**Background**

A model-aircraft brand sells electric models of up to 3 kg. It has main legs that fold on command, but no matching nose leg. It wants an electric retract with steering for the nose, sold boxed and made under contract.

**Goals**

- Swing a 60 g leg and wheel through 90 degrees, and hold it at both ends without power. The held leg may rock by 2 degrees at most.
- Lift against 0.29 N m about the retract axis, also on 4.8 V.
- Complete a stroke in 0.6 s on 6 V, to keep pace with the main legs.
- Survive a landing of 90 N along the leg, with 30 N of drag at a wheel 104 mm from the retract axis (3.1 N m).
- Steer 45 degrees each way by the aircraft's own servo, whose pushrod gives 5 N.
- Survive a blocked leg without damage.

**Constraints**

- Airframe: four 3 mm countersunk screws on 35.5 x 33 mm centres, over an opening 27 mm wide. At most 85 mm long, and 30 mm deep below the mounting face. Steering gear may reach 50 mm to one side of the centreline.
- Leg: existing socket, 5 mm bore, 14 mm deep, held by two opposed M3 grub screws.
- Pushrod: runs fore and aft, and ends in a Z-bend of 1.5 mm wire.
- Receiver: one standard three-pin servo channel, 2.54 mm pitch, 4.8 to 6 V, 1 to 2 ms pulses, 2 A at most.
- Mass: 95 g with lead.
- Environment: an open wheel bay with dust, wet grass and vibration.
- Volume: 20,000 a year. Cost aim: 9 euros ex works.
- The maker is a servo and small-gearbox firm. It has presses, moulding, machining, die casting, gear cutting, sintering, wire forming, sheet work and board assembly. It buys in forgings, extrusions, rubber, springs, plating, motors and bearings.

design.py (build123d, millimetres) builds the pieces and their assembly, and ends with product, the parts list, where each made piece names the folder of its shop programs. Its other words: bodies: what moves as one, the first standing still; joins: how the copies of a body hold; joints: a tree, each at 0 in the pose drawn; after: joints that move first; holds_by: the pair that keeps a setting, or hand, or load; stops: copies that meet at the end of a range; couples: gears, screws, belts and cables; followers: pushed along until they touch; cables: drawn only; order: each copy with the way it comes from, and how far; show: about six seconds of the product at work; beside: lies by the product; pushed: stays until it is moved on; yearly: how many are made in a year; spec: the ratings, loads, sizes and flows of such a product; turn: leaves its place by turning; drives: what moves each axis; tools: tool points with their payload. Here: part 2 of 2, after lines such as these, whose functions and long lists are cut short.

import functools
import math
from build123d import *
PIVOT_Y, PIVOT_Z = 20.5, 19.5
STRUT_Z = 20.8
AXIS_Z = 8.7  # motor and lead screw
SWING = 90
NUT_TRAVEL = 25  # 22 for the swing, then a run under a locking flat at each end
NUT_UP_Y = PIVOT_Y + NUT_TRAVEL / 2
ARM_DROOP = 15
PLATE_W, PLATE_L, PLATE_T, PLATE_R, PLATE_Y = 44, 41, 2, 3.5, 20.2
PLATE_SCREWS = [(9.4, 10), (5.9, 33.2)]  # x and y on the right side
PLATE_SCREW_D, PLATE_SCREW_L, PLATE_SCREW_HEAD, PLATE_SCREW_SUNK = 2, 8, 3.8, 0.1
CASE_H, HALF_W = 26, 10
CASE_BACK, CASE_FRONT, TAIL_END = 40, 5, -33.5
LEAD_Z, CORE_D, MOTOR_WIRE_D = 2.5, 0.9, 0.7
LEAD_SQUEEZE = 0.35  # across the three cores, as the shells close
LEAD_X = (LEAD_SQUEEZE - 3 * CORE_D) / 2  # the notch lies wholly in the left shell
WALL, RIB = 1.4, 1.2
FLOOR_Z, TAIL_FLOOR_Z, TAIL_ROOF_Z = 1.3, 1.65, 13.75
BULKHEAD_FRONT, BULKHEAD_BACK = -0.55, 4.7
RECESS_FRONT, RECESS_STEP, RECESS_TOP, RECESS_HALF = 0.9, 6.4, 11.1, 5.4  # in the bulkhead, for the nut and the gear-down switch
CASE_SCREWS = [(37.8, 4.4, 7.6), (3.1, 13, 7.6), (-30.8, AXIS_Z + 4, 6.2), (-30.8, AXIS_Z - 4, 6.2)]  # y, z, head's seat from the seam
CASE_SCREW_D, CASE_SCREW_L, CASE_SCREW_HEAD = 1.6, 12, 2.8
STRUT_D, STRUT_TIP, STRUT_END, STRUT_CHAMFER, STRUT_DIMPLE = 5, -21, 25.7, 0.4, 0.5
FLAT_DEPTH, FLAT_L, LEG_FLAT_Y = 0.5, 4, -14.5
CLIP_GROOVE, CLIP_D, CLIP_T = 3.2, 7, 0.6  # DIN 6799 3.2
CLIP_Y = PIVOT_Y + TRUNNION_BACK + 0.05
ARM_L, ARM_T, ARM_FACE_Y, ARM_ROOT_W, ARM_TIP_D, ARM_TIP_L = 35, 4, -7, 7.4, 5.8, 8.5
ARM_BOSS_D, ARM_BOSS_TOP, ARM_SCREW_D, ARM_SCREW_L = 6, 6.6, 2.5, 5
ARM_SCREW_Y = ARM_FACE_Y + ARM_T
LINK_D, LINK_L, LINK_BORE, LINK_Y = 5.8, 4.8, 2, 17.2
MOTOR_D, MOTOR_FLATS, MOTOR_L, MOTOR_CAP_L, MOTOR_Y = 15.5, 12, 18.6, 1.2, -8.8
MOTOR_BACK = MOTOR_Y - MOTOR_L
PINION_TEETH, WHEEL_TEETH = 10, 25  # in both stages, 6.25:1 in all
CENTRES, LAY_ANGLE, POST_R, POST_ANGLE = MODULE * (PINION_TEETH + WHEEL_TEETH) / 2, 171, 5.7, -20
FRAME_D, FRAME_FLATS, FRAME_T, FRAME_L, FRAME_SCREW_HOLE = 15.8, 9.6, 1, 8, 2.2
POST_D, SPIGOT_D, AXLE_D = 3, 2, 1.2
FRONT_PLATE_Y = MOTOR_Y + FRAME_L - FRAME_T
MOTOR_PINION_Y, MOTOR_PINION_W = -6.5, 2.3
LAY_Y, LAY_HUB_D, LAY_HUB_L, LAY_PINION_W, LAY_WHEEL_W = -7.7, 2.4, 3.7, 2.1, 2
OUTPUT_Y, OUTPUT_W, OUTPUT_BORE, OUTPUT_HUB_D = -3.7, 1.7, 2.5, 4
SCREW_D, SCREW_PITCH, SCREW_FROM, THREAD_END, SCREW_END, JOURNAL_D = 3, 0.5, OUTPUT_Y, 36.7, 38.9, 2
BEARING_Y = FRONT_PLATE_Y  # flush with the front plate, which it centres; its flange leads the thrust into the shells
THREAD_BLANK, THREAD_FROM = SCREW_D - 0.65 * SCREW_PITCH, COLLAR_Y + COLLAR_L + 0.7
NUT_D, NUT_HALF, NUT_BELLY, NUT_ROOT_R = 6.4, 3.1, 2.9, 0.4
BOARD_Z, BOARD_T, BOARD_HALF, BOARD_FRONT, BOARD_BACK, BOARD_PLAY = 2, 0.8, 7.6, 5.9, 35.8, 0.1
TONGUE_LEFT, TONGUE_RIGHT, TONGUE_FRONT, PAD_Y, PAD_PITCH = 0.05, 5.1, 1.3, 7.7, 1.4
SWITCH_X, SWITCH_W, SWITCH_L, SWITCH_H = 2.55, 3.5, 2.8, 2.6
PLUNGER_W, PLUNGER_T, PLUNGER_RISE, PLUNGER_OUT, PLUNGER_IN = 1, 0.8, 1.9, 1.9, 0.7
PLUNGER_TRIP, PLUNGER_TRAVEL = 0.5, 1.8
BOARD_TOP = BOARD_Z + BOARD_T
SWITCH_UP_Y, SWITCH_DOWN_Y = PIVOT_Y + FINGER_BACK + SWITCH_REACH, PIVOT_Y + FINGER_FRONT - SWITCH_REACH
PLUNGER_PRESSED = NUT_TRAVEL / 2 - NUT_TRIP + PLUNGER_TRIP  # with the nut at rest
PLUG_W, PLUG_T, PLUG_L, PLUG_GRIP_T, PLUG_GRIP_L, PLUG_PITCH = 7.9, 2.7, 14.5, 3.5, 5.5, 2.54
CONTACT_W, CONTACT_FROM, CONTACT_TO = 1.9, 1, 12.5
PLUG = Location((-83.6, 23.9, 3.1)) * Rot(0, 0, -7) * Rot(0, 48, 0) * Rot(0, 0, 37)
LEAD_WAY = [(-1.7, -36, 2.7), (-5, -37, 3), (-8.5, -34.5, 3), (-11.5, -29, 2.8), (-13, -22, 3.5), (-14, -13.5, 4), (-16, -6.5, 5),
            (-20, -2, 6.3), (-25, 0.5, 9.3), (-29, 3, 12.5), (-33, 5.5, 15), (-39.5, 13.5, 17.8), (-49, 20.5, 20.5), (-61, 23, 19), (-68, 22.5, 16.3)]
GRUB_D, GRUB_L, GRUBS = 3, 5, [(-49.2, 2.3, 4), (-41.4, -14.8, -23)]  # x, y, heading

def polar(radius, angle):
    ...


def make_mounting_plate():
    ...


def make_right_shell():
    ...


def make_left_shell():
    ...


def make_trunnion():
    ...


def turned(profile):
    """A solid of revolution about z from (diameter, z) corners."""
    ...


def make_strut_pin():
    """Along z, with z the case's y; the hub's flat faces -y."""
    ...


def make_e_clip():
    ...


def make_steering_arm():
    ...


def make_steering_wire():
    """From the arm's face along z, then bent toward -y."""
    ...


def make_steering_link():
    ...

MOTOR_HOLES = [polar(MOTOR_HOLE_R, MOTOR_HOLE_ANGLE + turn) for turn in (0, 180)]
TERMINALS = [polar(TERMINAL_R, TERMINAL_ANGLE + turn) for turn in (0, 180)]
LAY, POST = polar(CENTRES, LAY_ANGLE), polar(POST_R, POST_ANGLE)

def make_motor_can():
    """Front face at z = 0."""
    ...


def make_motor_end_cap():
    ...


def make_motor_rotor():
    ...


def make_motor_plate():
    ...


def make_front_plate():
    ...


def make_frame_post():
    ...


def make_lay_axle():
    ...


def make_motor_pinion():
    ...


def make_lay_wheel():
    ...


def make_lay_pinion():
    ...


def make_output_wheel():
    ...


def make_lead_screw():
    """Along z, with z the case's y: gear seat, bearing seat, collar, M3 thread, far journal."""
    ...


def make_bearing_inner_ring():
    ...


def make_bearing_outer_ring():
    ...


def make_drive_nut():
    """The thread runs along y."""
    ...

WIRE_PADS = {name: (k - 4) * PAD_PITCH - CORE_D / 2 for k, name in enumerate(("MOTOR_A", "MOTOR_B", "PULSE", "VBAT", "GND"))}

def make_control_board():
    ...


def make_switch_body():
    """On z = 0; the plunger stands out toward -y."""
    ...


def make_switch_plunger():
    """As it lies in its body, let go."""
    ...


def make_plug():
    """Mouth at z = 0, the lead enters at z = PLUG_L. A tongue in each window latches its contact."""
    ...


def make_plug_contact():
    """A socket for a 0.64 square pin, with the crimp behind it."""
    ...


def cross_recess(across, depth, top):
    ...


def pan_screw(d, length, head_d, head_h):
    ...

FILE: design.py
def make_plate_screw():
    rim, cone = 0.2, (PLATE_SCREW_HEAD - PLATE_SCREW_D) / 2
    with BuildPart() as screw:
        add(turned([(0, 0), (PLATE_SCREW_HEAD, 0), (PLATE_SCREW_HEAD, -rim), (PLATE_SCREW_D, -rim - cone), (PLATE_SCREW_D, 0.8 - PLATE_SCREW_L), (1, -PLATE_SCREW_L), (0, -PLATE_SCREW_L)]))
        add(cross_recess(2.4, 1.1, 0), mode=Mode.SUBTRACT)
    return screw.part


def make_case_screw():
    return pan_screw(CASE_SCREW_D, CASE_SCREW_L, CASE_SCREW_HEAD, 1.1)


def make_arm_screw():
    return pan_screw(ARM_SCREW_D, ARM_SCREW_L, 5, 2.1)


def make_motor_screw():
    return pan_screw(2, 3, 4, 1.6)


def make_grub_screw():
    with BuildPart() as screw:
        add(turned([(0, 0), (GRUB_D - 0.6, 0), (GRUB_D, -0.3), (GRUB_D, 0.4 - GRUB_L), (GRUB_D - 0.8, -GRUB_L), (0, -GRUB_L)]))
        with BuildSketch():
            RegularPolygon(0.75, 6, major_radius=False)
        extrude(amount=-2, mode=Mode.SUBTRACT)
    return screw.part


# Places

def on_axis(y, spot=(0, 0), turn=0, back=False):
    """On the motor's axis, or beside it: a piece's z along +y, or along -y if it faces back."""
    return Location((0, y, AXIS_Z), (-90, 0, 0)) * Pos(*spot) * Rot(0, 0, turn) * Rot(180 * back, 0, 0)


STRUT = Location((0, 0, STRUT_Z), (-90, 0, 0)) * Rot(0, 0, -ARM_DROOP)
WIRE_X, WIRE_Z = -polar(ARM_L, ARM_DROOP)[0], STRUT_Z - polar(ARM_L, ARM_DROOP)[1]
PLATE_TOP = CASE_H + PLATE_T
LAY_WHEEL_TURN = LAY_ANGLE + 180 + 180 / WHEEL_TEETH
LAY_PINION_TURN = LAY_ANGLE + 180
LAY_STEP_Y = LAY_Y + LAY_HUB_L
UP_SWITCH, DOWN_SWITCH = Pos(SWITCH_X, SWITCH_UP_Y, BOARD_TOP), Location((SWITCH_X, SWITCH_DOWN_Y, BOARD_TOP), (0, 0, 180))

if __name__ == "__main__":
    plate_screw, case_screw, motor_screw, grub_screw = make_plate_screw(), make_case_screw(), make_motor_screw(), make_grub_screw()
    switch_body, switch_plunger, plug_contact = make_switch_body(), make_switch_plunger(), make_plug_contact()
    assembly = Compound(children=[
        make_right_shell(),  # Right shell-1
        make_left_shell(),  # Left shell-1
        Pos(0, 0, CASE_H) * make_mounting_plate(),  # Mounting plate-1
        *[Pos(side * x, y, PLATE_TOP - PLATE_SCREW_SUNK) * Rot(0, 0, 30 * side) * plate_screw for x, y in PLATE_SCREWS for side in (1, -1)],  # Plate screw
        *[Location((-seat, y, z), (0, -90, 0)) * case_screw for y, z, seat in CASE_SCREWS],  # Case screw
        Pos(0, PIVOT_Y, PIVOT_Z) * make_trunnion(),  # Trunnion-1
        STRUT * make_strut_pin(),  # Strut pin-1
        STRUT * Pos(0, 0, CLIP_Y) * make_e_clip(),  # E-clip-1
        STRUT * Pos(0, 0, ARM_SCREW_Y) * make_steering_arm(),  # Steering arm-1
        STRUT * Location((0, FLAT_DEPTH - STRUT_D / 2 - ARM_SCREW_L, ARM_SCREW_Y), (90, 0, 0)) * make_arm_screw(),  # Arm screw-1
        Location((WIRE_X, ARM_FACE_Y, WIRE_Z), (-90, 0, 0)) * make_steering_wire(),  # Steering wire-1
        Location((WIRE_X, LINK_Y + LINK_L / 2, WIRE_Z), (-90, 0, 0)) * make_steering_link(),  # Steering link-1
        on_axis(MOTOR_Y) * make_motor_can(),  # Motor can-1
        on_axis(MOTOR_BACK) * make_motor_end_cap(),  # Motor end cap-1
        on_axis(MOTOR_Y) * make_motor_rotor(),  # Motor rotor-1
        on_axis(MOTOR_Y) * make_motor_plate(),  # Motor plate-1
        *[on_axis(MOTOR_Y + FRAME_T, spot) * motor_screw for spot in MOTOR_HOLES],  # Motor screw
        on_axis(FRONT_PLATE_Y) * make_front_plate(),  # Front plate-1
        on_axis(MOTOR_Y, POST) * make_frame_post(),  # Frame post-1
        on_axis(MOTOR_Y, LAY) * make_lay_axle(),  # Lay axle-1
        on_axis(MOTOR_PINION_Y + MOTOR_PINION_W, turn=LAY_ANGLE, back=True) * make_motor_pinion(),  # Motor pinion-1
        on_axis(LAY_STEP_Y - LAY_WHEEL_W, LAY, LAY_WHEEL_TURN) * make_lay_wheel(),  # Lay wheel-1
        on_axis(LAY_STEP_Y + LAY_PINION_W, LAY, LAY_PINION_TURN, back=True) * make_lay_pinion(),  # Lay pinion-1
        on_axis(OUTPUT_Y, turn=LAY_ANGLE + 180 / WHEEL_TEETH) * make_output_wheel(),  # Output wheel-1
        on_axis(0) * make_lead_screw(),  # Lead screw-1
        on_axis(BEARING_Y) * make_bearing_inner_ring(),  # Bearing inner ring-1
        on_axis(BEARING_Y) * make_bearing_outer_ring(),  # Bearing outer ring-1
        Location((0, NUT_UP_Y, AXIS_Z), (0, 90, 0)) * make_drive_nut(),  # Drive nut-1
        Pos(0, 0, BOARD_Z) * make_control_board(),  # Control board-1
        *[place * switch_body for place in (UP_SWITCH, DOWN_SWITCH)],  # End switch
        UP_SWITCH * Pos(0, PLUNGER_PRESSED, 0) * switch_plunger,  # Switch plunger-1
        DOWN_SWITCH * switch_plunger,  # Switch plunger-2
        PLUG * make_plug(),  # Plug-1
        *[PLUG * Pos(k * PLUG_PITCH, 0, 0) * plug_contact for k in (-1, 0, 1)],  # Plug contact
        *[Pos(x, y, GRUB_D / 2) * Rot(0, 0, heading) * Rot(-90, 0, 0) * grub_screw for x, y, heading in GRUBS],  # Grub screw
    ])


def made(folder, material, finish):
    return {"folder": folder, "material": material, "finish": finish}


def thread(male, d, pitch, start, end):
    return {"male": male, "d": d, "pitch": pitch, "from": list(start), "to": list(end)}


def run_of(points, first, last):
    """Points of a cable with its direction at each."""
    points = [Vector(p) for p in points]
    ways = [Vector(first), *[(b - a).normalized() for a, b in zip(points, points[2:])], Vector(last)]
    return [["case", list(p), list(w)] for p, w in zip(points, ways)]


def in_duct(net, x, d):
    """A wire from its pad down off the board and along the duct, to the motor's back."""
    pad_x, pad_z, z = WIRE_PADS[net], BOARD_TOP + d / 2, TAIL_FLOOR_Z + d / 2 + 0.08
    return [(pad_x, PAD_Y, pad_z), ((pad_x + x) / 2, BOARD_FRONT - 0.6, pad_z), (x, RECESS_FRONT, z), (x, BULKHEAD_FRONT - 2, z), (x, MOTOR_Y - 2, z), (x, MOTOR_BACK + 3, z)]


def lead_core(k, net):
    """One core of the flat lead: through the duct, out through the notch and on to its contact in the plug."""
    gripped = LEAD_X + k * (CORE_D - LEAD_SQUEEZE / 2)
    duct = in_duct(net, (k - 1.5) * CORE_D, CORE_D)
    points = [*duct, (duct[-1][0], MOTOR_BACK, duct[-1][2]), (gripped, TAIL_END + WALL, LEAD_Z), (gripped, TAIL_END, LEAD_Z)]
    way = [Vector(LEAD_X, TAIL_END, LEAD_Z), *map(Vector, LEAD_WAY), Plane(PLUG).from_local_coords((0, 0, PLUG_L))]
    for before, here, after in zip(way, way[1:], way[2:]):
        points.append(here + Vector(0, 0, 1).cross(after - before).normalized() * k * CORE_D)
    points.append(Plane(PLUG).from_local_coords((-k * PLUG_PITCH, 0, CONTACT_TO)))
    return run_of(points, (0, -1, 0), -Plane(PLUG).z_dir)


def motor_wire(side, net):
    """Along the duct beyond the lead, then up behind the motor to its terminal."""
    duct = in_duct(net, -3 * CORE_D - (1.1 - 0.55 * side) * MOTOR_WIRE_D, MOTOR_WIRE_D)
    x, _, z = duct[-1]
    tx, tz = TERMINALS[side < 0]
    behind = MOTOR_BACK - 1.2
    across = [(tx - 2.2, behind, AXIS_Z - 2.5)] * (side > 0)
    return run_of([*duct, (x, MOTOR_BACK - 0.3, z), (x + 0.3, behind, z + 2), *across, (tx, behind, AXIS_Z - tz - 0.7)], (0, -1, 0), (0, 0, 1))


MOTOR = "brushed DC motor 030-12125, 6 V, 20000 rpm, 3.5 mNm and 1.4 A stalled"
BEARING = "flanged ball bearing F683ZZ 3x7x3"
SWITCH = f"SMD side-plunger limit switch {SWITCH_W} x {SWITCH_L}, 50 mA, closes at {PLUNGER_TRIP} +-0.15 of {PLUNGER_TRAVEL} travel"
SERVO_PLUG = "JR servo plug, 3 sockets at 2.54, 3 A"
NUT_RATED, NUT_STALL, NUT_SPEED = 32, 52, 26
NYLON, BLACK = "PA6-GF30", "black plastic"
ALONG, BACK, UP, LEFT, RIGHT = [0, 1, 0], [0, -1, 0], [0, 0, 1], [-1, 0, 0], [1, 0, 0]
LAY_AT = [LAY[0], LAY_Y, AXIS_Z - LAY[1]]

product = {
    "name": "Electric steerable nose retract",
    "yearly": 20000,
    "pieces": {
        "Right shell": made("right_shell", NYLON, BLACK),
        "Left shell": made("left_shell", NYLON, BLACK),
        "Mounting plate": made("mounting_plate", NYLON, BLACK),
        "Trunnion": made("trunnion", "zinc", "zinc"),
        "Strut pin": made("strut_pin", "bolt steel 23MnB4", "nickel"),
        "Steering arm": made("steering_arm", NYLON, BLACK),
        "Steering wire": made("steering_wire", "stainless steel 304", "stainless steel"),
        "Steering link": made("steering_link", "PA6", BLACK),
        "Motor plate": made("motor_plate", "brass C260", "brass"),
        "Front plate": made("front_plate", "brass C260", "brass"),
        "Frame post": made("frame_post", "brass C360", "brass"),
        "Motor pinion": made("motor_pinion", "brass C360", "brass"),
        "Lay wheel": made("lay_wheel", "brass C360", "brass"),
        "Lay pinion": made("lay_pinion", "brass C360", "brass"),
        "Output wheel": made("output_wheel", "brass C360", "brass"),
        "Lead screw": {**made("lead_screw", "cold-heading steel C10C", "steel"), "threads": [thread(True, SCREW_D, SCREW_PITCH, (0, 0, THREAD_FROM), (0, 0, THREAD_END))]},
        "Drive nut": {**made("drive_nut", "sintered steel", "steel"), "threads": [thread(False, SCREW_D, SCREW_PITCH, (0, -NUT_D / 2, 0), (0, NUT_D / 2, 0))]},
        "Control board": made("control_board", "FR4", "green"),
        "Motor can": {"bought": MOTOR, "material": "steel", "finish": "zinc steel", "grams": 9.6, "threads": [thread(False, 2, 0.4, (*spot, 0), (*spot, -3)) for spot in MOTOR_HOLES]},
        "Motor end cap": {"bought": MOTOR, "material": "PA6", "finish": BLACK, "grams": 1},
        "Motor rotor": {"bought": MOTOR, "material": "steel", "finish": "steel", "grams": 0.4},
        "Bearing inner ring": {"bought": BEARING, "material": "steel", "finish": "steel", "grams": 0.1},
        "Bearing outer ring": {"bought": BEARING, "material": "steel", "finish": "steel", "grams": 0.4},
        "End switch": {"bought": SWITCH, "material": "PA6", "finish": BLACK, "grams": 0.05},
        "Switch plunger": {"bought": SWITCH, "material": "PA6", "finish": "white plastic", "grams": 0.01},
        "Plug": {"bought": SERVO_PLUG, "material": "PA6", "finish": BLACK, "grams": 0.3},
        "Plug contact": {"bought": SERVO_PLUG, "material": "phosphor bronze", "finish": "nickel", "grams": 0.1},
        "Lay axle": {"bought": f"ISO2338 {AXLE_D}x{FRAME_L}"},
        "E-clip": {"bought": f"DIN6799 {CLIP_GROOVE}", "finish": "steel"},
        "Arm screw": {"bought": f"ISO7045 M{ARM_SCREW_D}x{ARM_SCREW_L}", "finish": "blackened steel"},
        "Motor screw": {"bought": "ISO7045 M2x3"},
        "Grub screw": {"bought": f"ISO4026 M{GRUB_D}x{GRUB_L}", "finish": "blackened steel"},
        "Plate screw": {"bought": "countersunk thread-forming screw for plastics 2 x 8, cross recess", "material": "steel", "finish": "nickel", "grams": 0.2,
                        "threads": [thread(True, PLATE_SCREW_D, -0.6, (0, 0, -1.2), (0, 0, -PLATE_SCREW_L))]},
        "Case screw": {"bought": "pan-head thread-forming screw for plastics 1.6 x 12, cross recess", "material": "steel", "finish": "blackened steel", "grams": 0.2,
                       "threads": [thread(True, CASE_SCREW_D, -0.5, (0, 0, 0), (0, 0, -CASE_SCREW_L))]},
    },
    "bodies": {
        "case": ["Right shell-1"],
        "trunnion": ["Trunnion-1"],
        "strut": ["Strut pin-1", "E-clip-1", "Steering arm-1", "Arm screw-1", "Steering wire-1"],
        "link": ["Steering link-1"],
        "nut": ["Drive nut-1"],
        "screw": ["Lead screw-1", "Output wheel-1", "Bearing inner ring-1"],
        "lay gear": ["Lay wheel-1", "Lay pinion-1"],
        "rotor": ["Motor rotor-1", "Motor pinion-1"],
        "up plunger": ["Switch plunger-1"],
        "down plunger": ["Switch plunger-2"],
    },
    "joins": [
        ["Steering wire-1", "Steering arm-1", "press"], ["E-clip-1", "Strut pin-1", "snap"],
        ["Motor pinion-1", "Motor rotor-1", "press"], ["Lay wheel-1", "Lay pinion-1", "press"],
        ["Output wheel-1", "Lead screw-1", "press"], ["Bearing inner ring-1", "Lead screw-1", "press"], ["Bearing outer ring-1", "Front plate-1", "press"],
        ["Frame post-1", "Motor plate-1", "press"], ["Frame post-1", "Front plate-1", "press"],
        ["Lay axle-1", "Motor plate-1", "press"], ["Lay axle-1", "Front plate-1", "press"],
        ["End switch-1", "Control board-1", "solder"], ["End switch-2", "Control board-1", "solder"],
    ],
    "joints": [
        {"name": "retract", "type": "hinge", "on": "case", "moves": "trunnion", "at": [0, PIVOT_Y, PIVOT_Z], "axis": LEFT, "range": [0, SWING]},
        {"name": "nut", "type": "slide", "on": "case", "moves": "nut", "at": [0, NUT_UP_Y, AXIS_Z], "axis": BACK, "range": [0, NUT_TRAVEL]},
        {"name": "screw", "type": "hinge", "on": "case", "moves": "screw", "at": [0, BEARING_Y, AXIS_Z], "axis": ALONG},
        {"name": "lay gear", "type": "hinge", "on": "case", "moves": "lay gear", "at": LAY_AT, "axis": ALONG},
        {"name": "rotor", "type": "hinge", "on": "case", "moves": "rotor", "at": [0, MOTOR_Y, AXIS_Z], "axis": ALONG},
        {"name": "up switch", "type": "slide", "on": "case", "moves": "up plunger", "at": [SWITCH_X, SWITCH_UP_Y, BOARD_TOP + PLUNGER_RISE], "axis": BACK,
         "range": [PLUNGER_PRESSED - PLUNGER_TRAVEL, PLUNGER_PRESSED]},
        {"name": "down switch", "type": "slide", "on": "case", "moves": "down plunger", "at": [SWITCH_X, SWITCH_DOWN_Y, BOARD_TOP + PLUNGER_RISE], "axis": ALONG,
         "range": [-PLUNGER_TRAVEL, 0]},
        {"name": "steer", "type": "hinge", "on": "trunnion", "moves": "strut", "at": [0, CASE_FRONT, STRUT_Z], "axis": ALONG, "after": {"nut": NUT_TRAVEL, "retract": SWING}, "holds_by": "hand"},
        {"name": "link", "type": "turn-slide", "on": "strut", "moves": "link", "at": [WIRE_X, LINK_Y, WIRE_Z], "axis": BACK,
         "range": {"slide": [0, LINK_Y - ARM_FACE_Y - ARM_TIP_L], "turn": [-180, 180]}, "holds_by": "hand"},
    ],
    # Listed from the nut backward; power runs from the rotor through both gear stages and the screw to the nut
    "couples": [
        {"follows": "screw", "drive": "nut", "ratio": 360 / SCREW_PITCH, "between": ["Lead screw-1", "Drive nut-1"]},
        {"follows": "lay gear", "drive": "screw", "ratio": -WHEEL_TEETH / PINION_TEETH, "between": ["Lay pinion-1", "Output wheel-1"]},
        {"follows": "rotor", "drive": "lay gear", "ratio": -WHEEL_TEETH / PINION_TEETH, "between": ["Motor pinion-1", "Lay wheel-1"]},
    ],
    "followers": [
        {"joint": "retract", "between": ["Trunnion-1", "Drive nut-1"], "pushed": True},
        {"joint": "up switch", "between": ["Switch plunger-1", "Drive nut-1"], "toward": 1},
        {"joint": "down switch", "between": ["Switch plunger-2", "Drive nut-1"], "toward": 1},
    ],
    "stops": [
        {"joint": "retract", "at": 0, "between": ["Trunnion-1", "Right shell-1"]},
        {"joint": "retract", "at": SWING, "between": ["Trunnion-1", "Right shell-1"]},
    ],
    "drives": [{"joint": "nut", "by": ["Motor can-1", "Motor rotor-1"], "rated": NUT_RATED, "peak": NUT_STALL, "speed": NUT_SPEED}],
    "tools": [{"on": "Strut pin-1", "at": [0, STRUT_TIP, STRUT_Z], "payload_kg": 0.06}],  # leg and wheel, estimated
    # Battery rail: 4.8 to 6 V from the receiver, by the plug and the red and brown cores: 0.2 A unloaded, 0.8 A at the rated load,
    # 1.3 A stalled (1 A on 4.8 V).
    # Logic rail: 3.3 V and 5 mA from the board's regulator.
    # Motor: the board's bridge of four MOSFETs (5 A), behind a 1.5 A resettable fuse, by the red and black wires. Each gate has its own output, for a dead time.
    # The controller measures the battery and the shunt. It brakes the motor at a switch, at 90% of that voltage's stall current, or after 5 s.
    # Command: the receiver's pulse, by the orange core. End switches: soldered to the board, each on an input of the controller.
    # There is no brake, encoder, fan or stop button.
    "cables": [
        {"d": CORE_D, "finish": "orange plastic", "through": lead_core(-1, "PULSE")},
        {"d": CORE_D, "finish": "red plastic", "through": lead_core(0, "VBAT")},
        {"d": CORE_D, "finish": "brown plastic", "through": lead_core(1, "GND")},
        {"d": MOTOR_WIRE_D, "finish": "red plastic", "through": motor_wire(-1, "MOTOR_A")},
        {"d": MOTOR_WIRE_D, "finish": "black plastic", "through": motor_wire(1, "MOTOR_B")},
    ],
    "order": [
        {"group": "drive", "steps": [
            {"put": ["Motor plate-1"]},
            {"put": ["Frame post-1", "Lay axle-1"], "from": ALONG, "travel": 12},
            {"put": ["Motor can-1", "Motor end cap-1", "Motor rotor-1"], "from": BACK, "travel": 20},
            {"put": ["Motor screw-1", "Motor screw-2"], "from": ALONG, "travel": 14},  # with thread locker
            {"put": ["Motor pinion-1"], "from": ALONG, "travel": 10},
            {"group": "lay gear", "steps": [{"put": ["Lay pinion-1"]}, {"put": ["Lay wheel-1"], "from": BACK, "travel": 8}]},
            {"put": ["@lay gear"], "from": ALONG, "travel": 12},  # on its greased axle
            {"group": "screw", "steps": [
                {"put": ["Front plate-1"]},
                {"put": ["Bearing inner ring-1", "Bearing outer ring-1"], "from": ALONG, "travel": 8},
                {"put": ["Lead screw-1"], "from": ALONG, "travel": 10},
                {"put": ["Output wheel-1"], "from": BACK, "travel": 8},
                {"put": ["Drive nut-1"], "from": ALONG, "travel": 12}]},
            # Teeth, thread, cross pin, journals and the strut's bore get a film of PTFE synthetic grease; the switches stay clean.
            {"put": ["@screw"], "from": ALONG, "travel": 10},
            {"group": "trunnion", "steps": [
                {"put": ["Trunnion-1"]},
                {"put": ["Strut pin-1"], "from": BACK, "travel": 25},
                {"put": ["E-clip-1"], "from": [-polar(1, ARM_DROOP)[1], 0, polar(1, ARM_DROOP)[0]], "travel": 10}]},
            {"put": ["@trunnion"], "from": [0, -1, 1], "travel": 25}]},
        {"group": "board", "steps": [
            {"put": ["Control board-1"]},
            {"put": ["End switch-1", "Switch plunger-1"], "from": UP, "travel": 6},
            {"put": ["End switch-2", "Switch plunger-2"], "from": UP, "travel": 6}]},
        {"group": "arm", "steps": [
            {"put": ["Steering wire-1"]},
            {"put": ["Steering link-1"], "from": BACK, "travel": 32},
            {"put": ["Steering arm-1"], "from": BACK, "travel": 15}]},
        {"put": ["Left shell-1"]},
        {"put": ["@board"], "from": RIGHT, "travel": 20},  # its five wires are then pushed into the duct, and the lead into its notch
        {"put": ["@drive"], "from": RIGHT, "travel": 25},  # one gripper on the motor, one on the strut pin; then the motor's wires are soldered
        {"put": ["Right shell-1"], "from": RIGHT, "travel": 20},
        {"put": [f"Case screw-{n}" for n in range(1, 5)], "from": LEFT, "travel": 20},
        {"put": ["Mounting plate-1"], "from": UP, "travel": 10},
        {"put": [f"Plate screw-{n}" for n in range(1, 5)], "from": UP, "travel": 12},
        {"put": ["@arm"], "from": BACK, "travel": 60},
        {"put": ["Arm screw-1"], "from": [-polar(1, ARM_DROOP)[1], 0, polar(1, ARM_DROOP)[0]], "travel": 10},
        # The plug comes on its lead, which is soldered to the board with the motor's wires before the shells close
        {"put": ["Plug-1", "Plug contact-1", "Plug contact-2", "Plug contact-3"], "from": UP, "travel": 20},
        {"put": ["Grub screw-1", "Grub screw-2"], "from": UP, "travel": 20},
    ],
    "show": [
        {"move": {"nut": NUT_TRAVEL}, "seconds": 1.5},
        {"move": {"steer": ARM_DROOP + 45, "link.slide": 8}, "seconds": 0.8},
        {"move": {"steer": ARM_DROOP - 45}, "seconds": 1.2},
        {"move": {"steer": 0, "link.slide": 0}, "seconds": 0.6},
        {"move": {"nut": 0}, "seconds": 1.5},
    ],
    "beside": ["Grub screw-1", "Grub screw-2"],
    "spec": {
        "grams": 82,
        "volts": 6,
        "work": [{"drive": "nut", "by": "motor", "out": "retract", "travel": SWING, "newtons": 290, "rated": NUT_RATED}],
        # A landing of 3 g along the leg, the drag on the wheel, and the pushrod's force; estimated for a 3 kg aircraft.
        # With the leg up they load the up lock, whose flat, lever and rail are those of the down lock
        "loads": [{"on": "Strut pin-1", "newtons": 90, "way": ALONG, "at": [0, STRUT_TIP, STRUT_Z]},
                  {"on": "Strut pin-1", "newtons": 75, "way": UP, "at": [0, STRUT_TIP, STRUT_Z]},  # as 30 N at the wheel, about the pivot
                  {"on": "Steering wire-1", "newtons": 5, "way": UP, "at": [WIRE_X, LINK_Y, WIRE_Z]},
                  {"joint": "retract", "newton_metres": 0.29}],
    },
}
